Visit note: prosthetic hand for a component supplier

The customer supplies arm components to orthopaedic workshops, which build each one into a forearm socket made for the patient. They want a myoelectric hand for people who have lost a hand below the elbow. It is a left hand, whose fingers close against the thumb on a muscle signal and whose wrist the wearer turns with the other hand. They expect to take 1,200 a year. It sits in the middle of their price range, so cost counts, but a hand that comes back for repair costs them more.

What they need:
- It holds 2 kg between the tips of index finger and thumb, and goes on holding with no current.
- It opens to at least 80 mm between those tips, and a full stroke takes no more than 1.5 s.
- It runs on their 7.4 V pack (6 to 8.4 V), which sits in the socket, with a motor power of 4 W. On a low pack the wearer must still be able to let go.
- Many patients have one usable muscle, so one electrode must both open and close it.
- The wrist turns at least 130 degrees each way and stays put under the 2 kg.
- Hands get caught and pulled open. That must not break anything.
- At most 165 mm from the socket end to the fingertips in any position, 75 mm wide, and 320 g without pack and glove.
- Several hundred grips a day, under a glove that keeps out most rain and dirt but not sweat.

The socket is fixed. Its wall surrounds a 40 mm cylinder, 22.3 mm long, and butts under a 46.5 mm rim. It has four 8 mm windows, 90 degrees apart and centred about 7 mm below the rim, where a fitter can reach in. The leads leave at the socket end.

Processes and suppliers are open.

# The design

**What 2 kg asks of the tips**

The object weighs 19.6 N and is held on two faces. With damp silicone at a friction of 0.3, the pinch must be 19.6 / (2 × 0.3) = 33 N. I aim above 50 N, because some grip is lost when the drive relaxes onto its lock.

A motor in each digit would adapt to odd shapes. It would also split 4 W into parts under 1 W, each with its own reducer and lock. I choose one motor, rigid curved digits and a link that turns the thumb against the fingers. The link's pins are 37.6 mm apart, on arms of 13.0 mm at the fingers and 13.4 mm at the thumb. They lie on opposite sides of the line between the pivots, which reverses the motion. The fingers swing 44 degrees and the thumb 43, and the tips open to about 90 mm over their sleeves.

The closed hand is the worst case. The pinch line passes 64 mm from the finger pivot and 56 mm from the thumb's, and the thumb turns 1.25 times as fast. A finger torque of 7.5 N m therefore gives 7.5 / (0.064 + 1.25 × 0.056) = 56 N.

**Getting 7.5 N m from 4 W**

The motor is a bought coreless one, 17 × 24 mm, at 10,000 rpm. It gives 4 mN m lasting and 10 mN m at a 1.5 A limit. Three planetary stages of 4:1, a 12:45 pair and a 12:65 sector make 1,300:1. With an assumed efficiency of 0.58, 0.010 × 1,300 × 0.58 = 7.5 N m. The lasting torque is only 3.0 N m, or 22 N at the tips, so the hand grips on a short peak and then has to lock.

The speed is 60,000 / 1,300 = 46 degrees a second, so a stroke takes 0.96 s unloaded.

The gearmotor with its cap is 50 mm long. Standing upright on the wrist deck, 24 mm up, it would reach 74 mm, as high as the finger pivot at 73 mm, and it would need a bevel pair. Across the palm it fits between and beyond two side plates 27 mm apart, and all gear axes stay parallel.

**Holding without current, yielding when forced**

A self-locking worm is the simple way to hold. Its efficiency is below a half, so in place of the 12:45 pair it would cut the pinch to below 30 N, which is too little. I use a roller lock in the mouth of the planetary ring gear. Three sprung pairs of 2 mm rollers sit in 10-degree wedges, which need a friction of tan 5° = 0.087. The grease gives 0.10 to 0.13. Race and cam are ground; the scatter that remains can open the wedge to 10.6 degrees and raise the need to 0.093.

A locked train breaks if somebody pulls the fingers open, and a shear pin would send the hand back to the workshop. So the 45-tooth wheel sits on a greased bronze cone, pressed by three disc springs at 625 N. It slips at 0.1 × 625 × (7.45 / sin 20° + 7.6) = 1.84 N m, and at 2.4 N m with a friction of 0.13. The motor brings 0.010 × 240 × 0.61 = 1.46 N m there, as the last mesh's loss isn't yet taken off. At the fingers the clutch yields at 10 to 13 N m.

The sector is 5.5 mm wide at module 0.6. At 13 N m its teeth carry 13 / 0.0195 = 667 N, so sector and pinion are case-hardened 16MnCr5.

**Digits and palm**

The digits are 3 mm plates of 6061-T6. With the clutch slipping, the index finger sees about 200 N at its tip, which is roughly 100 MPa just above its root. Silicone sleeves give grip and width. Index and middle finger are bolted through a 7075 carrier and the sector.

Ring and little finger stand outside the near plate, on a hardened 420 shaft driven by a hexagon in the sector. If those two take the whole 13 N m, the 5.44 mm journal reaches 16 × 13,000 / (π × 5.44³) = 411 MPa in shear. The 4.73 mm hexagon reaches about 650 MPa, close to yield. Bent straps keep the fingers side by side; the inner one slips under its nuts before it would bend.

The near plate carries a cranked arm to the thumb, so it is 5052-H32, which takes a 3 mm bend radius at 3 mm thickness. Two dowels in the gear housing place the far plate, which keeps the gear centres true. The link pushes with about 300 N at full grip. If the thumb alone is wrenched, that rises to 13 / 0.0102 = 1,270 N, or 101 MPa of shear in the 4 mm shank of its rivet. Unless the rivet's shoulder helps, bending adds 32 × 1,270 × 1.65 / (π × 4³) = 333 MPa, too much for soft rivet steel.

**A wrist that slips by hand**

The 2 kg tilts the wrist by up to 19.6 × 0.125 = 2.5 N m with the hand open, and twists it by 19.6 × 0.04 = 0.8 N m with the hand closed. A ball detent would hold only at steps, so I use friction. A disc spring of 560 N draws an acetal flange onto a ring's rim at a mean radius of 17.6 mm. The face stays shut up to 560 × 0.0176 / 2 = 4.9 N m. A nut on the hub is turned until the wrist slips at 1.5 N m. A pin in a track stops it at 150 degrees each way.

**Wires and control**

The motor's two wires run through the 5 mm hub bore, so they twist instead of winding up. A round board sits in the wrist cup. Sweat can reach it, so it is coated with acrylic lacquer once its leads are soldered in; only the motor's socket is masked. The leads to pack and electrode are tied to its cover and leave by a notch at the cup's end. A weak contraction closes the hand and a strong one opens it. The board stops the motor at stall, or after 2 s, so that a slipping clutch isn't ground away. On a low pack it only opens.

**Making 1,200 a year**

That volume doesn't pay for die casting or stamping tools. Plates, digits, straps and link are laser-cut, then reamed in jigs where bores matter. Round parts are turned and gears hobbed; the ring gear is open at both ends, so its teeth are broached through. Only the motor cap and the silicone sleeves are moulded. Motor, ball bearings, rollers, disc springs, electrode and screws are bought.

Sweat gets past the glove, and blackened steel would have only its grease against it. The open gears with their shafts, the link and its pin, the stop collar, the clutch nuts and the disc springs are therefore zinc-plated, 5 µm thick. The zinc is tumbled on cold and without current, so it brings no hydrogen into disc springs and hardened teeth, which could crack. It takes 4 × 0.005 / cos 20° = 0.02 mm of the 0.06 mm of play between two gears' teeth. Shaft seats, bores and the clutch's rubbing faces are finished after it and stay bare. Bracket and cover screws, the wrist's stop pin and the frame dowels are stainless. The ring gear's two set screws have to be hard, and the ball bearings are of plain bearing steel; like the bare seats, they rely on grease.

**Assembly and service**

The gearhead is built mouth upward in the open, and the housing is lowered over it. The clutch is run in and set on the bench before it is bonded to its shaft. Ring and little finger are pressed on their shaft first; the other digits are stacked with the frame on its side. Then come the layshaft, the far plate and the thumb pin, and after them the wrist stack and the cup. Four M3 screws, which line up with the socket's windows, release the hand from its cup. With cover and board off, the wrist nut can be reset.

**Check against the brief**

- 2 kg at the tips: 56 N against the 33 N needed, by calculation at the full 1.5 A. What remains after the lock takes over, on the current that the narrower wedge allows, is to be tested.
- Holding without current: missed. The margin is too thin, 0.093 needed against 0.10 in the poorest grease; when the hand is forced until the clutch slips, I estimate that the need rises to 0.099. A lock that slips drops the load, so before any hand goes to a patient the wedge must be made narrower, until even the forced need lies well below 0.10, and be shown both to hold and to let go. Narrow wedges are harder to free: at a friction of 0.13 I estimate that an 8-degree wedge takes more than twice the held torque, and the motor brings only 1.25 times. The wedge, the lean of the claws that free the rollers and the closing current therefore have to be worked out together, and less current costs pinch.
- Opening: met, about 90 mm over the sleeves against 80. Stroke: 0.96 s unloaded, and 0.96 × 7.4 / 6 = 1.2 s on a 6 V pack, against 1.5; with the drag of grease and glove it has to be timed.
- Supply: 7.4 V and a 4 W motor, as asked. Running from 6 to 8.4 V, letting go on a low pack and control from one electrode are to be tested.
- Wrist: met when set, 150 degrees against 130 and 1.5 N m against 0.8. After 0.35 mm of wear I estimate 0.8 N m, so it must be reset before then; a wear and creep test has to give the interval.
- Pulled open: the clutch yields at 10 to 13 N m, but can't once the carrier's horn meets its stop; what horn and layshaft bear there must be worked out, as must the hexagon's bending. The link's rivet needs a thicker shank. Then all is to be tested, above all the finger shaft's hexagon and the thumb's pivot.
- Length: met, 148 mm with the fingers open, against 165. Width: met, 65 mm over screw heads and sleeves, against 75.
- Mass: about 280 g against 320, met by estimate; to be weighed.
- Socket: met, 40 mm cylinder, 22.3 mm long, under a 46.5 mm rim, with a screw for each window 7.3 mm below it.
- Daily grips and sweat: to be tested. The wrist has no seal. Whether the zinc lasts on the sector's teeth has to be tried; where it wears off, and at the ball bearings and bare seats, the steel relies on grease and glove. Wet with sweat, the copper rivets corrode the aluminium fingers round them, so they must be sealed in or change metal.
- Cost: not costed; it needs suppliers' prices and the buyer's target.

The model doesn't have the narrower lock yet: it still has the 10-degree wedges.

Three more weak spots stay open. The clutch's lower slip torque falls to the motor's after about 0.08 mm of cone wear, so it needs softer springs or a set interval for resetting. The thumb meets only the index finger. The rigid digits don't wrap round an object. Whether the last two suit the wearers is a question for the buyer.

design.py (build123d, millimetres) builds the pieces and their assembly, and ends with product, the parts list, where each made piece names the folder of its shop programs. Its other words: bodies: what moves as one, the first standing still; joins: how the copies of a body hold; joints: a tree, each at 0 in the pose drawn; holds_by: the pair that keeps a setting, or hand, or load; flexible: thin and springy; stops: copies that meet at the end of a range; loops: pins that close a linkage; couples: gears, screws, belts and cables; springs: their two ends; cables: drawn only; order: each copy with the way it comes from, and how far; show: about six seconds of the product at work; set: formed after fitting; planet: wheels on a carrier; yearly: how many are made in a year; spec: the ratings, loads, sizes and flows of such a product; drives: what moves each axis; tools: tool points with their payload; tolerances: datums, sizes and fits that matter, by piece. Part 1 of 3:

FILE: design.py
"""Myoelectric prosthetic hand, left: one gearmotor swings four fingers against the thumb; the wrist is turned by hand."""
from math import acos, asin, atan2, cos, degrees, dist, hypot, pi, radians, sin, tan

from build123d import *


# ---------------------------------------------------------------- fits
PLATE = 3  # side plates, digits and link
RUN = 0.04  # play of a journal, taken off the shaft
BUSH_RUN = 0.06  # the same in a pressed bush, whose bore closes by 0.02
PRESS = 0.03  # interference of a turned piece in a reamed hole
FINE_PRESS = 0.015  # the same of a ground pin
SUN_PRESS = 0.03  # the same of a sun's ground stub, which takes the drive from its carrier by this fit alone
INNER_FIT, OUTER_FIT = 0.004, 0.006  # the same of the main bearing's rings (k5, M6): together they take 0.006 of its 0.013 to 0.02 of clearance
END_FIT, END_FLOAT = 0.01, 0.008  # the end bearing: interference of its outer ring, play of its inner ring
SLIP = 0.02  # play of a piece that is pushed in by hand, or bonded with retaining compound
KEY_PLAY = 0.1  # of a piece that is driven by two flats
END_PLAY, SIDE_PLAY = 0.1, 0.3  # between turned faces; between cut plates
LEAD = 0.3  # lead-in chamfers
BREAK = 0.15  # the same on small pieces
M1_6, M2, M3 = 1.6, 2, 3
M1_6_CLEAR, M2_CLEAR, M3_CLEAR, M3_WIDE = 1.7, 2.2, 3.2, 3.6
DOWEL, CENTRE_HOLE = 2, 1.2


def polar(radius, angle, centre=(0, 0)):
    return centre[0] + radius * cos(radians(angle)), centre[1] + radius * sin(radians(angle))


def turned(point, angle):
    return polar(hypot(*point), degrees(atan2(point[1], point[0])) + angle)


def plus(a, b):
    return a[0] + b[0], a[1] + b[1]


def minus(a, b):
    return a[0] - b[0], a[1] - b[1]


# ---------------------------------------------------------------- wrist (heights above the cup's end)
CUP_D, CUP_BORE, CUP_H = 40, 37, 23.3
CUP_FLANGE_D, CUP_FLANGE_T = 46.5, 1
CUP_SCREW_Z, CUP_SCREWS, CUP_TURN = 15, 4, 12
LEAD_NOTCH_W, LEAD_NOTCH_H, LEAD_NOTCH_AT = 10, 3, 90  # lets the leads out
DECK = 24.3  # top of the wrist disc
DISC_D, DISC_RIM, SPIGOT_D, DISC_UNDER = 39.6, 0.6, 36.6, 20.5
HUB_D, HUB_FLATS, HUB_PITCH, WIRE_WAY = 12, 10.5, 0.75, 5  # threaded for the wrist nut, hollow for the motor's wires
FRICTION_T, WRIST_BUSH_D = 1, 15
RING_TOP, RING_WEB, RING_END, RING_ROOM = DISC_UNDER - FRICTION_T, 2, 11, 25.6
RING_SEAT, FRICTION_D = (24, 0.5), 23  # diameter and depth of the friction washer's seat; the washer
RING_RELIEF = 0.2  # only the ring's rim bears on the bush, which keeps the hand square up to 4.9 N m
KEYED_D, KEYED_T, KEYED_PLAY = 25, 1, 0.2  # the washer between spring and friction washer
# The nut has no shoulder to seat on: it is turned until the greased wrist slips at 1.5 N m, and held by thread lock. It takes up the scatter of
# the stack, and later its wear, once cover and board are off. The spring is soft: after 0.35 of wear the wrist still holds 0.8 N m of twist and 2.6 of tilt.
WRIST_SPRING = (25, 12.2, 0.7, 1.05)  # outside, bore, sheet, fitted height; free 1.6: 560 N
WRIST_NUT_AF, WRIST_NUT_T, WRIST_TAKE_UP = 15, 2.5, 0.8  # thread and flats run on by the last
KEYED_Z = RING_TOP - RING_WEB - FRICTION_T - KEYED_T
WRIST_NUT_Z = KEYED_Z - WRIST_SPRING[3]
HUB_END, HUB_THREAD_END, HUB_FLAT_END = WRIST_NUT_Z - WRIST_NUT_T - LEAD, KEYED_Z + WRIST_TAKE_UP, KEYED_Z + KEYED_T + WRIST_TAKE_UP
WRIST_RANGE, TRACK_R, TRACK_W, TRACK_DEEP, WRIST_PIN_AT = 150, 15, 4, 1.5, 0  # turn limit
WRIST_PIN_D, WRIST_PIN_L = 3, 6
TRACK_HALF = WRIST_RANGE - degrees((TRACK_W - WRIST_PIN_D) / 2 / TRACK_R)
BOARD_D, BOARD_T, BOARD_HOLE = 35.6, 1.6, 5
BOARD_SCREWS = [polar(15, a) for a in (45, 225)]
BOARD_TAP, STANDOFF_L, STANDOFF_AF, STANDOFF_STUD, COVER_SCREW_L = 4, 5, 4, 5, 4
COVER_T, COVER_GATE_W, COVER_GATE_Y = 1, 16, -5.5  # the leads drop through the gate and are tied under the cover
COVER_Z = RING_END - BOARD_T - STANDOFF_L - COVER_T
TIE_W, TIE_T, TIE_SPAN, TIE_Y, TIE_HOLES, TIE_HOLE_D = 1.8, 0.9, 6.2, -2, 8.3, 2.8
LEAD_HOLES = {"battery": [(5.7, -9), (2.9, -10.1)], "electrode": [(0, -10.5), (-2.9, -10.1), (-5.7, -9)]}  # the cores' ends stand between wrist nut and ring
MOTOR_SOCKET, SOCKET_MOUTH = (-1.5, 12.8), (3.3, 1)  # it faces the wire way: distance and height of its mouth

# ---------------------------------------------------------------- gearing: module, teeth, shift
PLANETARY_M, SUN_Z, RING_Z, PLANETS = 0.3, 15, 45, 3  # three stages of 4 to 1
PLANET_Z = (RING_Z - SUN_Z) // 2
ORBIT = PLANETARY_M * (SUN_Z + PLANET_Z) / 2
STAGE_RATIO = 1 + RING_Z / SUN_Z
WHEEL_M, OUTPUT_Z, WHEEL_Z = 0.5, 12, 45
SECTOR_M, PINION_Z, SECTOR_Z = 0.6, 12, 65
SHIFT, BACKLASH, PRESSURE_ANGLE = 0.3, 0.03, 20
RING_TIP_R = 6.53
RATIO = STAGE_RATIO ** 3 * WHEEL_Z / OUTPUT_Z * SECTOR_Z / PINION_Z  # 1300 to 1
MOTOR_RPM, MOTOR_TORQUE, LIMIT_TORQUE, EFFICIENCY = 10000, 0.004, 0.01, 0.58  # N m of the motor: lasting, and at the current limit
PEAK_TORQUE = round(LIMIT_TORQUE * RATIO * EFFICIENCY, 1)  # at the fingers


def tip_radius(module, teeth, shift=0):
    return module * (teeth / 2 + 1 + shift)


# ---------------------------------------------------------------- axes across the palm (x, z)
MOTOR = (3, 41.5)
LAYSHAFT = polar(WHEEL_M * (OUTPUT_Z + WHEEL_Z) / 2, 90, MOTOR)
MESH_AT = 48
PIVOT = polar(SECTOR_M * (PINION_Z + SECTOR_Z) / 2, MESH_AT, LAYSHAFT)
THUMB = (-19.8, 69)
LINK_EYE, CARRIER_BOLT = (-8.5, 9.8), (-1, 10.6)  # from the finger pivot
THUMB_EYE = (3.3, -13)  # from the thumb pivot
CLOSE, OPEN = -9.2, 35  # closed, the sleeves of index finger and thumb touch

# ---------------------------------------------------------------- stations across the palm (y)
NEAR_IN, FAR_IN = -6.5, 20.5
NEAR_OUT, FAR_OUT = NEAR_IN - PLATE, FAR_IN + PLATE
INDEX_Y, MIDDLE_Y, RING_Y, LITTLE_Y, THUMB_Y = 18.5, -0.5, -15.5, -32, 17  # far face of each digit
LINK_Y = THUMB_Y - PLATE - SIDE_PLAY / 2

# ---------------------------------------------------------------- frame
FOOT_X, FOOT_SCREW_X, FOOT_SCREW_Z = 13.7, 10, 27.2
LUG_T, LUG_IN, LUG_TOP, LUG_CHAMFER = 2.5, 6.2, 29.9, 2.4
BRACKET_IN, BRACKET_OUT, BRACKET_FOOT, BRACKET_TOP, UPSTAND_T = 13.5, 18.3, 28.7, 38.8, 3
BRACKET_TOE, BRACKET_TOE_X, BRACKET_REBATE = 9.5, 8.5, 2.4
BRACKET_SCREWS = [(x, 13) for x in (-5, 5)]
BRACKET_SCREW_L, SINK_D, SINK_UNDER = 8, 6.72, 0.25
PINION_ROOM = (9, 1.6)  # width and depth of the gap under the output pinion
FAR_SCREWS = [(x, 36) for x in (-10.8, 10.8)]
FRAME_DOWELS, FRAME_DOWEL = [(x, 0) for x in (-7, 7)], (2.5, 10)  # from the motor's axis: the gear housing locates the far plate
PLATE_BACK, PIVOT_BOSS, PLATE_EDGE = 16.3, 4.5, 0.6  # the near plate's edges are tumbled round
WIRE_GATE = (1, 4, 3.2)  # x, width and height of the motor wires' way under the near plate
SWITCH_HOLES, SWITCH_SINK = [(10.3, 61.5), (14.5, 57.8)], 2.3
ARM_AT, ARM_OFFSET, ARM_BEND, ARM_RADIUS, ARM_K = 128, 14, 55, 3, 0.38  # the cranked thumb arm
ARM_END, ARM_TIP_R, ARM_ROOT_HALF, ARM_FLARE = 4.5, 4, 8.1, 1.4
ARM_MID_R = ARM_RADIUS + PLATE / 2
ARM_SLOPE = (ARM_OFFSET - 2 * ARM_MID_R * (1 - cos(radians(ARM_BEND)))) / sin(radians(ARM_BEND))
ARM_RUN = 2 * ARM_MID_R * sin(radians(ARM_BEND)) + ARM_SLOPE * cos(radians(ARM_BEND))
ARM_ALLOWANCE = radians(ARM_BEND) * (ARM_RADIUS + ARM_K * PLATE)
ARM_FLAT = 2 * ARM_ALLOWANCE + ARM_SLOPE + ARM_END
ARM_ROOT = polar(-ARM_RUN - ARM_END, ARM_AT, THUMB)
ARM_IN = NEAR_IN + ARM_OFFSET
FORK = [(2.2, 59.7, 5), (13.2, 73.6, 0)]  # x, z, corner radius
NEAR_BACK = [(21, 69.5, 0), (18.8, 66, 6), (PLATE_BACK, 53, 20), (PLATE_BACK, DECK, 0)]
FAR_OUTLINE = [(-12.8, 34.4, 1.5), (13.5, 34.4, 1.5), (5, 46, 10), (21.5, 58, -8.7), (*PIVOT, 5.5),
               (-6.5, 75, -8), (*THUMB, 4.5), (-24.3, 47, -10)]  # circles: x, z, radius

# ---------------------------------------------------------------- gearmotor
BARREL_D, BARREL_END, BARREL_TAIL = 21, 17.1, -18.2
FLANGE_D, FLANGE_T, FLANGE_FLAT, FLANGE_FOOT, FLANGE_BLEND = 31, 2.5, 13, 10.8, 1
FLANGE_SCREWS = [polar(13.5, a) for a in (56, 124, 217, 323)]
FLANGE_SCREW_L, FLANGE_HEAD = 5, 3.5
BARREL_BORE, TAIL_BORE, BORE_FLOOR, LIP_BORE = 17, 17.2, 13.6, 7.2
BARREL_FLAT, FLAT_FROM, NOSE_FLAT, NOSE_FROM = 9.15, -1.6, 5.7, 14.3  # room for layshaft and clutch
BEARING = (4, 8, 3, 5.4)  # bore, outside, width, inner ring
END_FLANGE, END_RECESS = (9.2, 0.6), (9.4, 0.7)  # the MF84 end bearing's flange lies in a recess of the far plate's inner face, so it can't walk out
END_BEARING_Y = FAR_IN + END_RECESS[1] - END_FLANGE[1]
LOCK_BORE, ROLLER_D, ROLLER_L = 14.4, 2, 3  # roller lock: three sprung pairs, one roller of each for either way
# Race and flats are ground to a wedge of 9.7 to 10.6 degrees, which holds from a friction of 0.093. The claws lean over their rollers and press them
# off the race: at a friction of 0.13 it takes 1.1 times the held torque at most to let go, and the motor has 1.25 times that of its own grip.
ROLLER_ORBIT, ROLLER_SPREAD, WEDGE = (LOCK_BORE - ROLLER_D) / 2, 20, 10  # degrees from the middle of a pair; degrees of the wedge
ROLLER_SPRING = (0.15, 1.6, 4, 3.2)  # wire, outside, active coils, free length: 0.4 N as fitted
ROLLER_GAP = 2 * ROLLER_ORBIT * sin(radians(ROLLER_SPREAD)) - ROLLER_D
CAM_D, CAM_T, CAM_NOTCH, CAM_GAP, CAM_SPRING_FLAT = 11.1, 3, 3, 0.15, 4.95
CAM_FLAT = ROLLER_ORBIT * cos(radians(WEDGE)) - ROLLER_D / 2
CAM_STUB, CAM_STUB_FLATS = 3.9, 3  # the cam floats on the output shaft, so that its rollers share the load and spare the bearings
CLAW_D, CLAW_BORE, CLAW_H = 14.2, 11.4, 2.8
CLAW_LEAN, CLAW_LASH = 35, 2.7  # degrees: its face from the radius; its turn until it meets the roller, which it moves 0.4 before the pins meet the cam
PLANET_W, CARRIER_T, CARRIER_D, SUN_STUB = 1.5, 1.5, 12.9, 3
PLANET_PIN_L, DRIVE_PIN_L, PLANET_BORE = 3, 5, 2.1  # the bore is not ground; its play lets the planets share the load
STAGE = PLANET_W + CARRIER_T + 2 * END_PLAY
CAM_Y = BORE_FLOOR - CAM_GAP - CAM_T
CARRIER_Y = [CAM_Y - END_PLAY - CARRIER_T - k * STAGE for k in (2, 1, 0)]  # motor-side face of each carrier
MOTOR_PLATE_T, RING_GROOVE = 1, 0.6  # the ring gear is open at both ends, for the broach; its groove lets the wheel run out of the race
SKIRT_D, SKIRT_BORE, SKIRT_L, SKIRT_PRESS = 16.9, 15.6, 2.6, 0.055  # the motor plate is pressed over the ring gear's end until its floor seats
RING_GEAR_Y = CARRIER_Y[0] - PLANET_W - 2 * END_PLAY
MOTOR_Y = RING_GEAR_Y - MOTOR_PLATE_T
MOTOR_D, MOTOR_L, MOTOR_SHAFT, MOTOR_SHAFT_L, MOTOR_TAG = 17, 24, 2, MOTOR_PLATE_T + END_PLAY + PLANET_W, 0.8
MOTOR_BOSS, MOTOR_FRONT, ROTOR_D, ROTOR_L = 6, 2.5, 14, 18.5
MOTOR_SCREWS, MOTOR_SCREW_L, MOTOR_SCREW_HEAD, MOTOR_TAP = [(x, 0) for x in (-5, 5)], 2, (2.4, 0.5), 2.2
MOTOR_COUNTERBORE = (2.7, 0.6)  # the heads lie under the floor on which the first planets run
SET_SCREW_Y, SET_SCREWS_AT, SET_SCREW_L = 5, (0, 270), 2.5  # their tips stand in pockets of the ring gear
POCKET_D, POCKET_DEEP, POCKET_POINT, SET_SCREW_IN = 2.1, 0.4, 0.63, 0.58
CAP_D, CAP_END, CAP_L, CAP_EDGE, CAP_WALL, CAP_DRAFT = 24, -26.5, 11, 2.6, 1, 1
CAP_NOTCH_W, CAP_NOTCH_R, CAP_NOTCH_L, CAP_NOTCH_AT = 2.8, 8.8, 3.2, 260
CAP_RIBS, CAP_RIB_T = 3, 0.85  # they stop it on the barrel's end
CAP_KEY_L, KEY_SLOT, KEY_SLOT_AT = 1, (1, 1.2), CAP_NOTCH_AT + 180  # one rib runs on into a slot of the barrel: width, depth
CAP_BEAD, CAP_BEAD_Z, CAP_BEAD_ARC, GROOVE_W, GROOVE_DEEP = 0.3, 9.7, 20, 1.2, 0.35  # three short beads snap into a groove of the barrel

# ---------------------------------------------------------------- layshaft and slip clutch
WHEEL_Y, WHEEL_W = 17.6, 2.3
CONE_D, CONE_ANGLE, CONE_WEAR = 14, 20, 0.35  # the wheel is pressed on a greased bronze cone: small end, half angle, room to follow 0.12 of wear
PRESSURE_D, PRESSURE_T = 16.4, 0.5
# The clutch is run in on the bench; then its springs are set to their height and the second nut locks it. It slips at 1.85 N m with a friction of 0.1, at 2.4
# with 0.13. The motor brings 1.46 at its limit, which the lower figure passes until the cone has worn 0.08 more.
CLUTCH_SPRING, CLUTCH_SPRINGS = (16, 8.2, 0.7, 0.82), 3  # in series, each 1.15 high when free: 625 N over 1 mm of travel
CLUTCH_THREAD, CLUTCH_PITCH, CLUTCH_FLATS, CLUTCH_RELIEF = 7, 0.5, 6.2, (6.3, 1)
CLUTCH_GUIDE, CLUTCH_PILOT, CLUTCH_TAKE_UP = 8, 0.5, 0.6  # the hub and a pilot on the nut centre the springs; the nut's room to follow
CLUTCH_NUT_T, CLUTCH_NUT_AF, CLUTCH_NUT_D = 1.6, 9, 9.8
LAY_D, LAY_SEAT, LAY_FLATS, LAY_PLAY = 6, 5.2, 4, 0.2  # body, the clutch's seat and its flats, end play each way
JOURNAL, LAY_BUSH_D, LAY_BUSH_L, LAY_FLANGE_D, LAY_FLANGE_T = 3.5, 5, 2.8, 6.5, 0.5
SECTOR_PLATE, SECTOR_T, PINION_W, PINION_Y = 6, 5.5, 7, 6  # the sector is ground on both faces
COLLAR_D = 9.2  # the finger carrier's horn meets this collar when the hand is open
HORN_LEAN, HORN_ROOT, HORN_TIP = 26, (-19, -6), (0.6, 1.2)  # circles: place along its face, radius
SECTOR_TEETH = (-3, 8)  # counted from the tooth that is in mesh
SECTOR_HOOK = [(6.4, -8, 3), (12.6, -3.4, -2.7)]  # shoulder and hollow behind the first teeth

# ---------------------------------------------------------------- fingers (x, z from the pivot)
# The finger shaft drives ring and little finger: its hexagon sits in the sector, and the two fingers are pressed on its knurls. It bears the 13 N m at which the clutch
# slips at most. The straps keep the fingers side by side; the inner one slips under its nuts before it would bend.
SHAFT_D, MAIN_JOURNAL, NECK_D, SPACER_D = 4, 5.5, 5.8, 7.5  # far and near journal; the neck beside the ring finger; between the outer fingers
DRIVE_AF, DRIVE_PLAY, DRIVE_D, DRIVE_CORNER = 4.76, 0.03, 5.2, 0.5  # a 3/16 inch hexagon; over the shaft's corners; radius of the sector's
RING_KNURL, LITTLE_KNURL = 6.8, 4.5  # the fingers' bores; straight knurls of 0.6 pitch, whose crests rise 0.15 above the seats as drawn
SHAFT_COLLAR_AF, SHAFT_COLLAR_D, SHAFT_COLLAR_T = 6, 6.7, 2.2  # the hexagon between near plate and ring finger; that finger passes over its corners
SHAFT_TAP = 7  # for the screw on the little finger
# The near bush alone locates the fingers, between that hexagon and the middle finger; at the far bush 1.4 is left free for the scatter of plates and frame.
FINGER_PLAY, MAIN_BUSH_D, MAIN_BUSH_L = 0.3, 6.5, 3.3  # end play each way
PIVOT_BUSH_D, PIVOT_FLANGE_D, PIVOT_FLANGE_T = 6, 8, 0.6
SLOT_W, SLOT_DEEP, SUNK_SLOT_DEEP = 1, 0.8, 1.3
EYE_R, LINK_BUSH_D, LINK_HALF, LINK_SAG = 3.7, 4.5, 2.9, 1.5
CARRIER_HUB, CARRIER_POST, LINK_ROOM, LINK_FLANGE_T = 4, 3, 5.3, 1
BOLT_HEAD_D, BOLT_HEAD_T, BOLT_L, BOLT_THREAD = 5.5, 1.5, 27, 4.5
RIVETS, RIVET_D, RIVET_HOLE = [(-0.8, 8.9), (-3.2, 18.8)], 2.5, 2.6
RIVET_HEAD_D, RIVET_HEAD_T, RIVET_SINK = 3.8, 0.8, 3.5  # flat heads; flush on the little finger's outer face
STRAP_T, STRAP_RADIUS, STRAP_AT, STRAP_WEB, STRAP_HALF, STRAP_TOP = 1, 1.5, 9, 4.8, 4.5, 23.2
STRAP_BOLT_HOLE = 4  # room for the finger shaft's twist
JOGGLE = (1.2, 7.9, 30)  # past the near plate the inner strap steps toward the pivot: how far, where the step ends, angle
STRAP_PALM_LEG = [(STRAP_HALF, 0, 0), (STRAP_HALF, 15, 5), (0, STRAP_TOP, 3), (-7.5, STRAP_TOP + 1, 3), (-7.5, 15, 3), (-10.4, 12.8, 3),
                  (-10.4, 7.8, 3), (-STRAP_HALF, 7.8, 0), (-STRAP_HALF, 0, 0)]
# Each digit: rows (-x edge, +x edge) from the sleeve's mouth to the tip, the corners of its root (x, z, radius), where the sleeve's cuff ends,
# and how far the sleeve runs on past each edge.
LONG_FINGER = dict(rows=[((-11.5, 19.5), (2.2, 20.5)), ((-17, 33.2), (-4.5, 37.5)), ((-30.5, 48.7), (-24.5, 56)), ((-41.5, 54.7), (-43, 61))],
                   root=[(-10.6, 16, 3), (-12.8, 11, 4), (-6.5, -6.8, 4), (4.6, -5, 4.5), (4.6, 12, 10)],
                   step=24, tip=(4.2, 4.2))
RING_FINGER = dict(rows=[((-8.7, 8.5), (4, 13)), ((-9.2, 22), (2.3, 23.5)), ((-12, 31), (-1.5, 35.5)), ((-24.5, 47), (-18.5, 52.3)), ((-31.3, 50.3), (-35, 57.6))],
                   root=[(-6.3, -5.6, 5), (5.2, -5.6, 5)], step=24, tip=(4.2, 4.2))
LITTLE_FINGER = dict(rows=[((-7.7, 9), (3.8, 12.7)), ((-7.6, 20), (2.2, 21)), ((-8.9, 27.2), (-0.9, 31.3)), ((-16.9, 38.4), (-12.2, 42.9)), ((-23.2, 42), (-26, 48.6))],
                     root=[(-5.6, -4.2, 5), (3.8, -4.2, 4)], step=24, tip=(4.2, 4.2))
THUMB_DIGIT = dict(rows=[((-9.2, -4.4), (-1.2, 6.4)), ((-15.5, 2.5), (-8.5, 12.2)), ((-23, 14.5), (-17, 21.5)), ((-32, 29), (-23.6, 32.5)), ((-31.4, 48.7), (-24.5, 44.5))],
                   root=[(1.2, -15.8, 0), (6.9, -12.3, 0), (4.3, 2.8, 4)], step=None, tip=(12, 1.5))
KNUCKLE_R, TIP_R = 5, 1.5
SLEEVE_WALL, SLEEVE_HALF, SLEEVE_EDGE, SLEEVE_GRIP = 1.4, 4.3, 3.7, 0.25
CUFF_SWELL, CUFF_BLEND = 0.5, 1  # the cuff is wider, to pass over the straps
SLEEVE_BLISTER = (4.5, 0.9)  # radius and rise of the swelling over a rivet
SLEEVE_SCALLOP, SLEEVE_PIP = 3.9, ((-15.8, 41.1), 1.6, 0.5)  # on the little finger: the mouth's hollow round the lower rivet; place, diameter and height of the vent's pip

# ---------------------------------------------------------------- thumb pivot
THUMB_BORE, THUMB_BUSH_D, THUMB_COLLAR_D, THUMB_COLLAR_T = 5, 5.6, 8.4, 0.6
THUMB_HUB_D, THUMB_HUB_PRESS = 6.2, 0.02  # the spacer is pressed into the thumb, and doubles its bearing's length
THUMB_PIN_D, THUMB_HEAD_D, THUMB_HEAD_T = 3.5, 4.8, 1
THUMB_SINK_D = THUMB_PIN_D - RUN + 2 * THUMB_HEAD_T
LINK_PIN_D, LINK_JOURNAL, LINK_PIN_HEAD, LINK_PIN_HEAD_T, LINK_PIN_SINK = 4, 5.5, 7, 0.8, 5.4  # a shoulder rivet of soft rivet steel, peened flush

# ---------------------------------------------------------------- electrode and plugs
ELECTRODE = (28, 7.5, 14)
ELECTRODE_AT, ELECTRODE_TURN, ELECTRODE_LEAN, ELECTRODE_EDGE = (-57, 10.2), -55, 16, 0.8
ELECTRODE_CORNER, ELECTRODE_SEAM = 3.5, (1.4, 0.3)  # the lid's seam: from the contact face, width
PEG_D, PEG_L, PEG_FOOT, CONTACT, CONTACT_PITCH = 3.6, 6, (1.5, 6, 4.4), (6.5, 0.4, 10), 8.3
PLUG, PLUG_LATCH = (19, 8, 6), 3
BATTERY_PLUG_AT, BATTERY_PLUG_TURN = (-54, 90), 52
COUPLING_AT, COUPLING_WAY = (-58.5, 136, 2), (0.4, -0.3, 0.87)
WIRE_D, LEAD_D = 1.1, 1.2


# ================================================================ sketches
def half_section(*points):
    """Half the section of a round piece, (radius, z)."""
    with BuildSketch(Plane.XZ) as sketch:
        Polygon(*points, align=None)
    return sketch.sketch


def rounded(corners):
    """A polygon whose corners (x, y, radius) are rounded."""
    points, turns = [Vector(*c[:2]) for c in corners], []
    for before, here, after, (*_, radius) in zip(points[-1:] + points, points, points[1:] + points[:1], corners):
        a, b = (before - here).normalized(), (after - here).normalized()
        half = radians(a.get_angle(b)) / 2
        turns.append([here + a * radius / tan(half), here + (a + b).normalized() * (radius / sin(half) - radius), here + b * radius / tan(half)] if radius else [here])
    with BuildSketch() as sketch:
        with BuildLine():
            for turn, onward in zip(turns, turns[1:] + turns[:1]):
                if len(turn) == 3:
                    ThreePointArc(*turn)
                Line(turn[-1], onward[0])
        make_face()
    face = sketch.face()
    return face if face.normal_at().Z > 0 else -face


def wrapped(circles):
    """An outline laid anticlockwise round circles (x, y, radius); a negative radius is a hollow."""
    pairs = list(zip(circles, circles[1:] + circles[:1]))
    ways = [degrees(atan2(b[1] - a[1], b[0] - a[0]) - asin((b[2] - a[2]) / dist(a[:2], b[:2]))) - 90 for a, b in pairs]
    with BuildSketch() as sketch:
        with BuildLine():
            for (a, b), way, onward in zip(pairs, ways, ways[1:] + ways[:1]):
                Line(polar(a[2], way, a), polar(b[2], way, b))
                sweep = (onward - way) % 360 - (360 if b[2] < 0 else 0)
                if b[2]:
                    ThreePointArc(*[polar(b[2], way + sweep * k / 2, b) for k in range(3)])
        make_face()
    face = sketch.face()
    return face if face.normal_at().Z > 0 else -face


def flank(module, teeth, shift, radii, backlash=BACKLASH):
    """Half the angle of an involute tooth at each radius."""
    alpha, pitch_r = radians(PRESSURE_ANGLE), module * teeth / 2
    involute = lambda a: tan(a) - a
    half = (module * (pi / 2 + 2 * shift * tan(alpha)) - backlash) / (2 * pitch_r) + involute(alpha)
    return [(r, degrees(half - involute(acos(min(pitch_r * cos(alpha) / r, 1))))) for r in radii]


def toothed(module, teeth, shift=0, root=None, tip=None, backlash=BACKLASH):
    """A spur gear's outline, with a tooth on +x."""
    root, tip = root or module * (teeth / 2 - 1.25 + shift), tip or tip_radius(module, teeth, shift)
    start = max(root, module * teeth / 2 * cos(radians(PRESSURE_ANGLE)))
    side = flank(module, teeth, shift, (start, (start + tip) / 2, tip), backlash)
    foot, pitch = side[0][1], 360 / teeth
    with BuildSketch() as sketch:
        with BuildLine():
            for at in (k * pitch for k in range(teeth)):
                for way in (-1, 1):
                    ThreePointArc(*[polar(r, at + way * a) for r, a in side])
                    if start > root:
                        Line(polar(root, at + way * foot), polar(start, at + way * foot))
                ThreePointArc(*[polar(tip, at + way * side[2][1]) for way in (-1, 0, 1)])
                ThreePointArc(*[polar(root, at + a) for a in (foot, pitch / 2, pitch - foot)])
        make_face()
    return sketch.face()


def bush_section(bore, outside, length, chamfer=BREAK):
    """A plain ring with a lead-in, outside and inside, at its end z = length: (outer line, inner line)."""
    return ([(outside / 2 - chamfer, length), (outside / 2, length - chamfer), (outside / 2, 0)],
            [(bore / 2 + chamfer, length), (bore / 2, length - chamfer), (bore / 2, 0)])


def flanged_section(bore, outside, length, flange_d, flange_t):
    """A flanged bush; the flange lies under z = 0."""
    return ([(outside / 2 - BREAK, length), (outside / 2, length - BREAK), (outside / 2, 0), (flange_d / 2, 0), (flange_d / 2, -flange_t)],
            [(bore / 2 + BREAK, length), (bore / 2, length - BREAK), (bore / 2, -flange_t)])


def flatted(diameter, flats):
    """A circle with two flats, which face +x and -x."""
    with BuildSketch() as sketch:
        Circle(diameter / 2)
        Rectangle(flats, 2 * diameter, mode=Mode.INTERSECT)
    return sketch.face()


def flat_cuts(diameter, flats, start, end):
    """What is milled off a round to leave those flats, from z = start to end."""
    with BuildPart() as cuts:
        with BuildSketch(Plane.XY.offset(start)):
            with PolarLocations(flats / 2, 2):
                Rectangle(diameter, diameter, align=(Align.MIN, Align.CENTER))
        extrude(amount=end - start)
    return cuts.part


def lathe_section(outer, inner=None):
    """Joins the outer and inner line of a turned piece, which both start at the same end."""
    return half_section(*outer, *(inner or [(0, outer[0][1]), (0, outer[-1][1])])[::-1])


# ================================================================ wrist
CUP = ([(CUP_D / 2 - LEAD, 0), (CUP_D / 2, LEAD), (CUP_D / 2, CUP_H - CUP_FLANGE_T), (CUP_FLANGE_D / 2, CUP_H - CUP_FLANGE_T),
        (CUP_FLANGE_D / 2, CUP_H - LEAD), (CUP_FLANGE_D / 2 - LEAD, CUP_H)],
       [(CUP_BORE / 2 + LEAD, 0), (CUP_BORE / 2, LEAD), (CUP_BORE / 2, CUP_H - LEAD), (CUP_BORE / 2 + LEAD, CUP_H)])
CUP_SCREW_PLANES = [Plane((*polar(CUP_D / 2, a), CUP_SCREW_Z), z_dir=(*polar(1, a), 0), x_dir=(0, 0, 1)) for a in range(0, 360, 360 // CUP_SCREWS)]


def make_wrist_cup():
    with BuildPart() as cup:
        revolve(lathe_section(*CUP), Axis.Z)
        with Locations(*CUP_SCREW_PLANES):
            Cylinder(M3_CLEAR / 2, CUP_D - CUP_BORE + 2, mode=Mode.SUBTRACT)
        with Locations(Location((*polar(CUP_D / 2, LEAD_NOTCH_AT), 0), LEAD_NOTCH_AT)):
            Box(LEAD_NOTCH_W, LEAD_NOTCH_W, 2 * LEAD_NOTCH_H, mode=Mode.SUBTRACT)
    return cup.part


RING_R, RING_RIM = CUP_BORE / 2 - RUN, TRACK_R + TRACK_W / 2
WRIST_RING = ([(RING_R - LEAD, RING_END), (RING_R, RING_END + LEAD), (RING_R, RING_TOP)],
              [(RING_ROOM / 2 + LEAD, RING_END), (RING_ROOM / 2, RING_END + LEAD), (RING_ROOM / 2, RING_TOP - RING_WEB - RING_SEAT[1]),
               (RING_SEAT[0] / 2, RING_TOP - RING_WEB - RING_SEAT[1]), (RING_SEAT[0] / 2, RING_TOP - RING_WEB),
               (WRIST_BUSH_D / 2, RING_TOP - RING_WEB), (WRIST_BUSH_D / 2, RING_TOP - RING_RELIEF - LEAD), (WRIST_BUSH_D / 2 + LEAD, RING_TOP - RING_RELIEF),
               (RING_RIM - 2 * RING_RELIEF, RING_TOP - RING_RELIEF), (RING_RIM - RING_RELIEF, RING_TOP)])
TRACK_FROM = WRIST_PIN_AT - CUP_TURN - TRACK_HALF


def make_wrist_ring():
    with BuildPart() as ring:
        revolve(lathe_section(*WRIST_RING), Axis.Z)
        with BuildSketch(Plane.XY.offset(RING_TOP)):
            SlotArc(Edge.make_three_point_arc(*[polar(TRACK_R, TRACK_FROM + k * TRACK_HALF) for k in range(3)]), TRACK_W)
        extrude(amount=-TRACK_DEEP, mode=Mode.SUBTRACT)
        with Locations(*CUP_SCREW_PLANES):
            Cylinder(M3 / 2, CUP_D - RING_ROOM + 2, mode=Mode.SUBTRACT)
        with BuildSketch(Plane.XY.offset(RING_END)):
            with Locations(*BOARD_SCREWS):
                Circle(M2 / 2)
        extrude(amount=BOARD_TAP, mode=Mode.SUBTRACT)
    return ring.part


WRIST_BUSH_END = -RING_WEB - 0.4 * FRICTION_T  # it centres the friction washer
WRIST_BUSH = ([(WRIST_BUSH_D / 2 - BREAK, WRIST_BUSH_END), (WRIST_BUSH_D / 2 - RUN, WRIST_BUSH_END + BREAK), (WRIST_BUSH_D / 2 - RUN, 0),
               (SPIGOT_D / 2, 0), (SPIGOT_D / 2, FRICTION_T)],
              [(HUB_D / 2 + RUN, WRIST_BUSH_END), (HUB_D / 2 + RUN, FRICTION_T)])


def make_wrist_bush():  # journal and upper friction face; the stop pin turns it with the disc
    with BuildPart() as bush:
        revolve(lathe_section(*WRIST_BUSH), Axis.Z)
        with Locations(polar(TRACK_R, WRIST_PIN_AT)):
            Hole((WRIST_PIN_D + KEY_PLAY) / 2)
    return bush.part


def make_washer(outside, bore, thickness):
    with BuildPart() as washer:
        with BuildSketch():
            Circle(outside / 2)
            Circle(bore / 2, mode=Mode.SUBTRACT)
        extrude(amount=thickness)
    return washer.part


def make_friction_washer():
    return make_washer(FRICTION_D, WRIST_BUSH_D + KEYED_PLAY, FRICTION_T)


def make_keyed_washer():  # turns with the hub, so that nothing slips on the spring or turns the nut
    with BuildPart() as washer:
        with BuildSketch():
            Circle(KEYED_D / 2)
            add(flatted(HUB_D + KEYED_PLAY, HUB_FLATS + KEYED_PLAY), mode=Mode.SUBTRACT)
        extrude(amount=KEYED_T)
    return washer.part


WRIST_NUT = [(WRIST_NUT_AF / 2, WRIST_NUT_T), (0.58 * WRIST_NUT_AF, WRIST_NUT_T - 2 * LEAD), (0.58 * WRIST_NUT_AF, 0)]


def make_turned_nut(line, flats, thread_d):
    with BuildPart() as nut:
        revolve(lathe_section(line), Axis.Z)
        with BuildSketch():
            RegularPolygon(flats / 2, 6, major_radius=False)
        extrude(amount=flats, both=True, mode=Mode.INTERSECT)
        Hole(thread_d / 2)
    return nut.part


def make_wrist_nut():  # sets the wrist's friction
    return make_turned_nut(WRIST_NUT, WRIST_NUT_AF, HUB_D)


WRIST_DISC = ([(HUB_D / 2 - LEAD, HUB_END), (HUB_D / 2, HUB_END + LEAD), (HUB_D / 2, DISC_UNDER), (SPIGOT_D / 2 - LEAD, DISC_UNDER), (SPIGOT_D / 2, DISC_UNDER + LEAD),
               (SPIGOT_D / 2, DECK - DISC_RIM), (DISC_D / 2, DECK - DISC_RIM), (DISC_D / 2, DECK)],
              [(WIRE_WAY / 2 + 0.5, HUB_END), (WIRE_WAY / 2, HUB_END + 0.5), (WIRE_WAY / 2, DECK - 0.5), (WIRE_WAY / 2 + 0.5, DECK)])


def make_wrist_disc():
    with BuildPart() as disc:
        revolve(lathe_section(*WRIST_DISC), Axis.Z)
        add(flat_cuts(HUB_D, HUB_FLATS, HUB_END, HUB_FLAT_END), mode=Mode.SUBTRACT)
        with BuildSketch(Plane.XZ.offset(-NEAR_OUT)):
            Polygon((LUG_IN, DECK), (FOOT_X, DECK), (FOOT_X, LUG_TOP), (LUG_IN + LUG_CHAMFER, LUG_TOP), (LUG_IN, LUG_TOP - LUG_CHAMFER), align=None)
            with Locations((FOOT_SCREW_X, FOOT_SCREW_Z)):
                Circle(M3_CLEAR / 2, mode=Mode.SUBTRACT)
            mirror(about=Plane.YZ)
        extrude(amount=LUG_T, dir=(0, -1, 0))
        with Locations(*[Plane((x, y, DISC_UNDER), z_dir=(0, 0, -1)) for x, y in BRACKET_SCREWS]):
            CounterSinkHole(M3_CLEAR / 2, SINK_D / 2 + SINK_UNDER, depth=DECK - DISC_UNDER, counter_sink_angle=90)
        with BuildSketch(Plane.XY.offset(DISC_UNDER)):
            with Locations(polar(TRACK_R, WRIST_PIN_AT)):
                Circle((WRIST_PIN_D - PRESS) / 2)
        extrude(amount=DECK - DISC_UNDER, mode=Mode.SUBTRACT)
    return disc.part


def make_control_board():  # parts on top; it hangs under the wrist ring
    with BuildPart() as board:
        with BuildSketch():
            Circle(BOARD_D / 2)
            Circle(BOARD_HOLE / 2, mode=Mode.SUBTRACT)
            with Locations(*[(x, -y) for x, y in BOARD_SCREWS]):
                Circle(M2_CLEAR / 2, mode=Mode.SUBTRACT)
        extrude(amount=BOARD_T)
    return board.part


def make_board_cover():  # guards the board's parts and takes the pull of the leads
    with BuildPart() as cover:
        with BuildSketch():
            Circle(BOARD_D / 2)
            with Locations((0, COVER_GATE_Y)):
                RectangleRounded(COVER_GATE_W, BOARD_D, 2, align=(Align.CENTER, Align.MAX), mode=Mode.SUBTRACT)
            with Locations(*BOARD_SCREWS):
                Circle(M2_CLEAR / 2, mode=Mode.SUBTRACT)
            with Locations((0, TIE_Y)), GridLocations(TIE_HOLES, 0, 2, 1):
                Circle(TIE_HOLE_D / 2, mode=Mode.SUBTRACT)
        extrude(amount=COVER_T)
    return cover.part


# ================================================================ frame
BRACKET_PLAN = [(-FOOT_X, BRACKET_IN, 0), (-BRACKET_TOE_X, BRACKET_IN, 2.7), (-BRACKET_TOE_X, BRACKET_TOE, 1), (BRACKET_TOE_X, BRACKET_TOE, 1),
                (BRACKET_TOE_X, BRACKET_IN, 2.7), (FOOT_X, BRACKET_IN, 0), (FOOT_X, FAR_IN, 0), (-FOOT_X, FAR_IN, 0)]


def make_plate_bracket():
    with BuildPart() as bracket:
        extrude(Plane.XY.offset(DECK) * rounded(BRACKET_PLAN), BRACKET_TOP - DECK)
        with BuildSketch(Plane.YZ):
            Polygon((0, BRACKET_FOOT), (FAR_IN - UPSTAND_T, BRACKET_FOOT), (FAR_IN - UPSTAND_T, BRACKET_TOP), (0, BRACKET_TOP), align=None)
            Polygon((BRACKET_OUT, DECK), (FAR_IN, DECK), (FAR_IN, DECK + BRACKET_REBATE), (BRACKET_OUT, DECK + BRACKET_REBATE), align=None)
        extrude(amount=FOOT_X, both=True, mode=Mode.SUBTRACT)
        with BuildSketch(Plane.XZ.offset(-FAR_IN)):
            with Locations((MOTOR[0], BRACKET_TOP)):
                Rectangle(PINION_ROOM[0], 2 * PINION_ROOM[1])
            with Locations(*FAR_SCREWS):
                Circle(M3 / 2)
        extrude(amount=UPSTAND_T, mode=Mode.SUBTRACT)
        with Locations(*BRACKET_SCREWS):
            Hole(M3 / 2, depth=BRACKET_TOP)
    return bracket.part


def arm_half_widths(along):
    """The thumb arm's half widths, wrist side and fork side, at a length along the unbent arm."""
    half = ARM_ROOT_HALF + (ARM_TIP_R - ARM_ROOT_HALF) * along / ARM_FLAT
    return half, half + ARM_FLARE * max(1 - along / ARM_ALLOWANCE, 0) ** 2


def arm_profile(width):
    profile = Face.make_rect(width, PLATE)
    return profile.fillet_2d(PLATE_EDGE, profile.vertices())


def arm_section(along):
    """The arm's section at that length, bent; the plate lies from z = 0 to PLATE, and the arm sinks."""
    first = ARM_BEND * min(along / ARM_ALLOWANCE, 1)
    straight = min(max(along - ARM_ALLOWANCE, 0), ARM_SLOPE)
    tilt = first - ARM_BEND * min(max((along - ARM_ALLOWANCE - ARM_SLOPE) / ARM_ALLOWANCE, 0), 1)
    a, b = radians(first), radians(tilt)
    run = ARM_MID_R * (2 * sin(a) - sin(b)) + straight * cos(a)
    sink = ARM_MID_R * (1 - 2 * cos(a) + cos(b)) + straight * sin(a)
    low, high = arm_half_widths(along)
    plane = Plane((*polar(run, ARM_AT, ARM_ROOT), PLATE / 2 - sink), x_dir=(*polar(1, ARM_AT - 90), 0), z_dir=(*polar(cos(b), ARM_AT), -sin(b)))
    return plane * Pos((high - low) / 2, 0) * arm_profile(low + high)


def near_plate_base():
    low, high = arm_half_widths(0)
    x, wide, tall = WIRE_GATE
    armpit = polar(-low, ARM_AT - 90, ARM_ROOT)
    corner = polar((-FOOT_X - armpit[0]) / cos(radians(ARM_AT)), ARM_AT, armpit)
    with BuildSketch() as base:
        add(rounded([(-FOOT_X, DECK, 0), (*corner, 2), (*armpit, 0), (*polar(high, ARM_AT - 90, ARM_ROOT), 0),
                     *FORK, (*polar(PIVOT_BOSS, 141, PIVOT), 0), *NEAR_BACK]))
        with Locations(PIVOT):
            Circle(PIVOT_BOSS)
        with Locations((x, DECK)):
            RectangleRounded(wide, 2 * tall, 1.5, mode=Mode.SUBTRACT)
    return base.face()


NEAR_HOLES = {"barrel": ([MOTOR], BARREL_D), "layshaft": ([LAYSHAFT], LAY_BUSH_D), "pivot": ([PIVOT], MAIN_BUSH_D),
              "flange": ([plus(MOTOR, p) for p in FLANGE_SCREWS], M2), "spare": (SWITCH_HOLES, M2),
              "foot": ([(x, FOOT_SCREW_Z) for x in (-FOOT_SCREW_X, FOOT_SCREW_X)], M3)}


def arm_eye():
    """The arm's level end: it tapers on to the thumb's axis, and is half round beyond it."""
    last = Plane((*THUMB, PLATE / 2 - ARM_OFFSET), x_dir=(*polar(1, ARM_AT - 90), 0), z_dir=(*polar(1, ARM_AT), 0)) * arm_profile(2 * ARM_TIP_R)
    with BuildPart() as eye:
        loft([arm_section(ARM_FLAT - ARM_END), last])
        revolve(last.split(Plane((*THUMB, 0), z_dir=(*polar(1, ARM_AT - 90), 0))), Axis((*THUMB, 0), (0, 0, 1)), 180)
    return eye.part

def make_near_plate():
    second = ARM_ALLOWANCE + ARM_SLOPE
    with BuildPart() as plate:
        extrude(near_plate_base(), PLATE, dir=(0, 0, 1))
        fillet([e for e in plate.edges().filter_by(Plane.XY) if e.center().Y > FOOT_SCREW_Z + 1 and dist((e.center().X, e.center().Y), ARM_ROOT) > ARM_FLARE], PLATE_EDGE)
        root = plate.faces().sort_by_distance((*ARM_ROOT, PLATE / 2))[0]
        loft([root, *[arm_section(ARM_ALLOWANCE * k / 4) for k in range(1, 5)]])
        loft([arm_section(ARM_ALLOWANCE), arm_section(second)])
        loft([arm_section(second + ARM_ALLOWANCE * k / 4) for k in range(5)])
        add(arm_eye())
        with BuildSketch():
            for places, diameter in NEAR_HOLES.values():
                with Locations(*places):
                    Circle(diameter / 2)
        extrude(amount=PLATE, mode=Mode.SUBTRACT)
        with Locations(*[(*place, PLATE) for place in SWITCH_HOLES]):
            CounterSinkHole(M2 / 2, SWITCH_SINK / 2, depth=PLATE, counter_sink_angle=90)
        with Locations((*THUMB, PLATE - ARM_OFFSET)):
            CounterSinkHole(THUMB_PIN_D / 2, THUMB_SINK_D / 2, depth=PLATE, counter_sink_angle=90)
    return plate.part


FAR_HOLES = {"bearing": ([MOTOR], BEARING[1] - END_FIT), "dowel": ([plus(MOTOR, p) for p in FRAME_DOWELS], FRAME_DOWEL[0] + SLIP),
             "layshaft": ([LAYSHAFT], LAY_BUSH_D), "pivot": ([PIVOT], PIVOT_BUSH_D), "thumb": ([THUMB], M3), "foot": (FAR_SCREWS, M3_WIDE)}


def make_far_plate():
    with BuildPart() as plate:
        extrude(wrapped(FAR_OUTLINE), PLATE)
        for places, diameter in FAR_HOLES.values():
            with Locations(*places):
                Hole(diameter / 2)
        with Locations((*MOTOR, PLATE)):
            Hole(END_RECESS[0] / 2, depth=END_RECESS[1])
    return plate.part


# ================================================================ gearmotor (z of each piece points to the far plate)
BARREL_R, BORE_R, SEAT_R = (BARREL_D - RUN) / 2, BARREL_BORE / 2, (BEARING[1] - OUTER_FIT) / 2
FLANGE_Y = NEAR_OUT - FLANGE_T
HOUSING = ([(BARREL_R - LEAD, BARREL_TAIL), (BARREL_R, BARREL_TAIL + LEAD), (BARREL_R, FLANGE_Y), (FLANGE_D / 2, FLANGE_Y), (FLANGE_D / 2, NEAR_OUT),
            (BARREL_R, NEAR_OUT), (BARREL_R, BARREL_END - 0.5), (BARREL_R - 0.5, BARREL_END)],
           [(TAIL_BORE / 2 + LEAD, BARREL_TAIL), (TAIL_BORE / 2, BARREL_TAIL + LEAD), (TAIL_BORE / 2, MOTOR_Y), (BORE_R, MOTOR_Y + LEAD), (BORE_R, BORE_FLOOR),
            (SEAT_R, BORE_FLOOR), (SEAT_R, BORE_FLOOR + BEARING[2]), (LIP_BORE / 2, BORE_FLOOR + BEARING[2]), (LIP_BORE / 2, BARREL_END)])
HOUSING_SCREWS = [(x, -z) for x, z in FLANGE_SCREWS]
RING_GEAR_R = (BARREL_BORE - SLIP) / 2
SET_SCREW_PLANES = [Plane((*polar(RING_GEAR_R - SET_SCREW_IN + SET_SCREW_L, -a), SET_SCREW_Y), z_dir=(*polar(1, -a), 0)) for a in SET_SCREWS_AT]


def make_gear_housing():  # -y of the piece looks at the layshaft
    with BuildPart() as housing:
        revolve(lathe_section(*HOUSING), Axis.Z)
        fillet(housing.edges().filter_by(GeomType.CIRCLE).filter_by_position(Axis.Z, FLANGE_Y - BREAK, FLANGE_Y + BREAK).sort_by(SortBy.RADIUS)[0], FLANGE_BLEND)
        with BuildSketch(Plane.XY.offset(CAP_END + CAP_BEAD_Z)):
            Circle(BARREL_D)
            Circle(BARREL_R - GROOVE_DEEP, mode=Mode.SUBTRACT)
        extrude(amount=GROOVE_W, mode=Mode.SUBTRACT)
        with BuildSketch(Plane.XY.offset(NEAR_OUT)):
            Circle(FLANGE_D)
            with Locations((0, FLANGE_FOOT)):
                Rectangle(2 * FLANGE_FLAT, FLANGE_D, align=(Align.CENTER, Align.MAX), mode=Mode.SUBTRACT)
        extrude(amount=-FLANGE_T - FLANGE_BLEND, mode=Mode.SUBTRACT)
        with BuildSketch(Plane.YZ):
            Polygon((-BARREL_D, FLAT_FROM), (-BARREL_FLAT, FLAT_FROM), (-BARREL_FLAT, NOSE_FROM), (-NOSE_FLAT, NOSE_FROM),
                    (-NOSE_FLAT, BARREL_END), (-BARREL_D, BARREL_END), align=None)
        extrude(amount=BARREL_D, both=True, mode=Mode.SUBTRACT)
        with Locations(*[Plane((x, y, FLANGE_Y), z_dir=(0, 0, -1)) for x, y in HOUSING_SCREWS]):
            CounterSinkHole(M2_CLEAR / 2, FLANGE_HEAD / 2, depth=FLANGE_T, counter_sink_angle=90)
        with Locations(*SET_SCREW_PLANES):
            Cylinder(M2 / 2, 2 * SET_SCREW_L, mode=Mode.SUBTRACT)
        with Locations(*[(*place, BARREL_END) for place in FRAME_DOWELS]):
            Hole((FRAME_DOWEL[0] - FINE_PRESS) / 2, depth=BARREL_END - BORE_FLOOR)
        with Locations(Location((*polar(BARREL_R, -KEY_SLOT_AT), BARREL_TAIL), -KEY_SLOT_AT)):
            Box(BARREL_D - BARREL_BORE + 1, KEY_SLOT[0], 2 * KEY_SLOT[1], mode=Mode.SUBTRACT)
    return housing.part


RING_GEAR_L, RING_ROOT_R = BORE_FLOOR - RING_GEAR_Y, PLANETARY_M * (RING_Z / 2 + 1.25)
RING_TEETH_L, RING_GROOVE_R = CARRIER_Y[2] - END_PLAY - RING_GEAR_Y, LOCK_BORE / 2 + 0.1
RING_SPIGOT_R, RING_SPIGOT_L = (SKIRT_BORE + SKIRT_PRESS) / 2, SKIRT_L + 2 * END_PLAY
RING_GEAR = ([(RING_GEAR_R - LEAD, RING_GEAR_L), (RING_GEAR_R, RING_GEAR_L - LEAD), (RING_GEAR_R, RING_SPIGOT_L), (RING_SPIGOT_R, RING_SPIGOT_L),
              (RING_SPIGOT_R, LEAD), (RING_SPIGOT_R - BREAK, 0)],
             [(LOCK_BORE / 2, RING_GEAR_L), (LOCK_BORE / 2, RING_TEETH_L), (RING_TIP_R, RING_TEETH_L), (RING_TIP_R, 0)])
POCKET_PLANES = [Plane((*polar(RING_GEAR_R, -a), SET_SCREW_Y - RING_GEAR_Y), z_dir=(*polar(1, -a), 0)) for a in SET_SCREWS_AT]
SKIRT_TOP = MOTOR_PLATE_T + SKIRT_L
MOTOR_PLATE = ([(SKIRT_D / 2, SKIRT_TOP), (SKIRT_D / 2, 0)],
               [(SKIRT_BORE / 2 + BREAK, SKIRT_TOP), (SKIRT_BORE / 2, SKIRT_TOP - LEAD), (SKIRT_BORE / 2, MOTOR_PLATE_T),
                ((MOTOR_BOSS + SLIP) / 2, MOTOR_PLATE_T), ((MOTOR_BOSS + SLIP) / 2, 0)])


def make_motor_plate():  # centres the motor on the ring gear
    with BuildPart() as plate:
        revolve(lathe_section(*MOTOR_PLATE), Axis.Z)
        with Locations(*[(*place, MOTOR_PLATE_T) for place in MOTOR_SCREWS]):
            CounterBoreHole(M1_6_CLEAR / 2, MOTOR_COUNTERBORE[0] / 2, MOTOR_COUNTERBORE[1], depth=MOTOR_PLATE_T)
    return plate.part


def make_ring_gear():  # its mouth is the race of the lock
    with BuildPart() as ring:
        revolve(lathe_section(*RING_GEAR), Axis.Z)
        with Locations((0, 0, RING_TEETH_L)):
            Cylinder(RING_GROOVE_R, RING_GROOVE, align=(Align.CENTER, Align.CENTER, Align.MIN), mode=Mode.SUBTRACT)
        extrude(toothed(PLANETARY_M, RING_Z, root=RING_TIP_R, tip=RING_ROOT_R, backlash=-BACKLASH), RING_TEETH_L, dir=(0, 0, 1), mode=Mode.SUBTRACT)
        pocket = revolve(half_section((0, 0), (POCKET_D / 2, 0), (POCKET_D / 2, -POCKET_DEEP), (0, -POCKET_DEEP - POCKET_POINT)), Axis.Z, mode=Mode.PRIVATE)
        with Locations(*POCKET_PLANES):
            add(pocket, mode=Mode.SUBTRACT)
    return ring.part


PIN_ANGLES = range(0, 360, 360 // PLANETS)
PAIR_ANGLES = [a + 180 / PLANETS for a in PIN_ANGLES]
ROLLER_ANGLES = [a + way * ROLLER_SPREAD for a in PAIR_ANGLES for way in (-1, 1)]
WEDGE_ANGLES = [a + way * (ROLLER_SPREAD - WEDGE) for a in PAIR_ANGLES for way in (-1, 1)]
MAIN_SEAT, END_SEAT = BEARING[0] + INNER_FIT, BEARING[0] - END_FLOAT  # the end bearing floats, and comes off with the far plate
CAM_BORE, CAM_BORE_FLATS, PIN_HOLE = CAM_STUB + KEY_PLAY, CAM_STUB_FLATS + KEY_PLAY, DOWEL - FINE_PRESS


def lock_cam_outline(flat=CAM_FLAT):
    with BuildSketch() as cam:
        Circle(CAM_D / 2)
        with Locations(*[Location(polar(r, a), a) for r, angles in ((flat, WEDGE_ANGLES), (CAM_SPRING_FLAT, PAIR_ANGLES)) for a in angles]):
            Rectangle(CAM_D, CAM_D, align=(Align.MIN, Align.CENTER), mode=Mode.SUBTRACT)
        with PolarLocations(ORBIT + CAM_NOTCH / 2, PLANETS):
            SlotCenterToCenter(CAM_NOTCH, CAM_NOTCH, mode=Mode.SUBTRACT)
    return cam.face()


def make_lock_cam():  # driven from the fingers, its flats wedge the rollers in the ring gear's mouth
    with BuildPart() as cam:
        extrude(lock_cam_outline(), CAM_T)
        extrude(flatted(CAM_BORE, CAM_BORE_FLATS), CAM_T, mode=Mode.SUBTRACT)
    return cam.part


def make_roller_spring():  # as fitted
    wire, outside, *_ = ROLLER_SPRING
    return make_washer(outside, outside - 2 * wire, ROLLER_GAP)


LOCK_CARRIER = ([(CLAW_D / 2 - BREAK, CARRIER_T + CLAW_H), (CLAW_D / 2, CARRIER_T + CLAW_H - BREAK), (CLAW_D / 2, 0)],
                [(CLAW_BORE / 2, CARRIER_T + CLAW_H), (CLAW_BORE / 2, CARRIER_T), (CAM_BORE / 2, CARRIER_T), (CAM_BORE / 2, 0)])
CLAW_WAY = ROLLER_SPREAD + CLAW_LASH - CLAW_LEAN  # of a claw's face, from the middle of a pair
CLAW_TOUCH = polar(ROLLER_D / 2, CLAW_WAY + 90, polar(ROLLER_ORBIT, ROLLER_SPREAD + CLAW_LASH))
CLAW_FACE = [polar(along, CLAW_WAY, CLAW_TOUCH) for along in (-2.5, 2)]


def make_lock_carrier():  # driven from the motor, its claws push the rollers free before its pins turn the cam
    with BuildPart() as carrier:
        revolve(lathe_section(*LOCK_CARRIER), Axis.Z)
        with BuildSketch(Plane.XY.offset(CARRIER_T)):
            with PolarLocations(0, PLANETS, PAIR_ANGLES[0]):
                Polygon(*[(x, -y) for x, y in CLAW_FACE], *CLAW_FACE[::-1], align=None)
        extrude(amount=CLAW_H, mode=Mode.SUBTRACT)
        with PolarLocations(ORBIT, PLANETS):
            Hole(PIN_HOLE / 2)
    return carrier.part


PLANET_CARRIER = bush_section(SUN_STUB, CARRIER_D, CARRIER_T)


def make_planet_carrier():
    with BuildPart() as carrier:
        revolve(lathe_section(*PLANET_CARRIER), Axis.Z)
        with PolarLocations(ORBIT, PLANETS):
            Hole(PIN_HOLE / 2)
    return carrier.part


def make_planet():
    with BuildPart() as planet:
        extrude(toothed(PLANETARY_M, PLANET_Z), PLANET_W, dir=(0, 0, 1))
        Hole(PLANET_BORE / 2)
    return planet.part


def make_motor_pinion():  # slid on and bonded, so that no force passes through the motor's bearings
    with BuildPart() as pinion:
        extrude(toothed(PLANETARY_M, SUN_Z), PLANET_W, dir=(0, 0, 1))
        Hole((MOTOR_SHAFT + SLIP) / 2)
    return pinion.part


SUN_W = PLANET_W + END_PLAY
SUN_SEAT = [(SUN_STUB / 2 - BREAK, -CARRIER_T), ((SUN_STUB + SUN_PRESS) / 2, LEAD - CARRIER_T), ((SUN_STUB + SUN_PRESS) / 2, 0)]


def make_sun():
    with BuildPart() as sun:
        revolve(lathe_section(SUN_SEAT), Axis.Z)
        extrude(toothed(PLANETARY_M, SUN_Z), SUN_W, dir=(0, 0, 1))
    return sun.part


OUTPUT_FROM, OUTPUT_SHOULDER, OUTPUT_NECK = CARRIER_Y[2] + 0.2, BORE_FLOOR + BEARING[2], 4.9
OUTPUT_TEETH = (WHEEL_Y - END_PLAY, FAR_IN - SIDE_PLAY)
OUTPUT_SHAFT = [(CAM_STUB / 2 - LEAD, OUTPUT_FROM), (CAM_STUB / 2, OUTPUT_FROM + LEAD), (CAM_STUB / 2, BORE_FLOOR), (MAIN_SEAT / 2, BORE_FLOOR + BREAK),
                (MAIN_SEAT / 2, OUTPUT_SHOULDER), (OUTPUT_NECK / 2, OUTPUT_SHOULDER), (OUTPUT_NECK / 2, OUTPUT_TEETH[1]), (END_SEAT / 2, OUTPUT_TEETH[1]),
                (END_SEAT / 2, FAR_OUT - LEAD), (END_SEAT / 2 - LEAD, FAR_OUT)]


def make_output_shaft():
    with BuildPart() as shaft:
        revolve(lathe_section(OUTPUT_SHAFT), Axis.Z)
        extrude(Pos(0, 0, OUTPUT_TEETH[0]) * toothed(WHEEL_M, OUTPUT_Z, SHIFT), OUTPUT_TEETH[1] - OUTPUT_TEETH[0], dir=(0, 0, 1))
        add(flat_cuts(CAM_STUB, CAM_STUB_FLATS, OUTPUT_FROM, BORE_FLOOR), mode=Mode.SUBTRACT)
    return shaft.part


CAP_SEAT, CAP_SLOPE = BARREL_TAIL - CAP_END, tan(radians(CAP_DRAFT))


def cap_outside():
    with BuildPart() as outside:
        revolve(lathe_section([(CAP_D / 2 - CAP_L * CAP_SLOPE, 0), (CAP_D / 2, CAP_L)]), Axis.Z)
        fillet(outside.edges().sort_by(Axis.Z)[0], CAP_EDGE)
    return outside.part
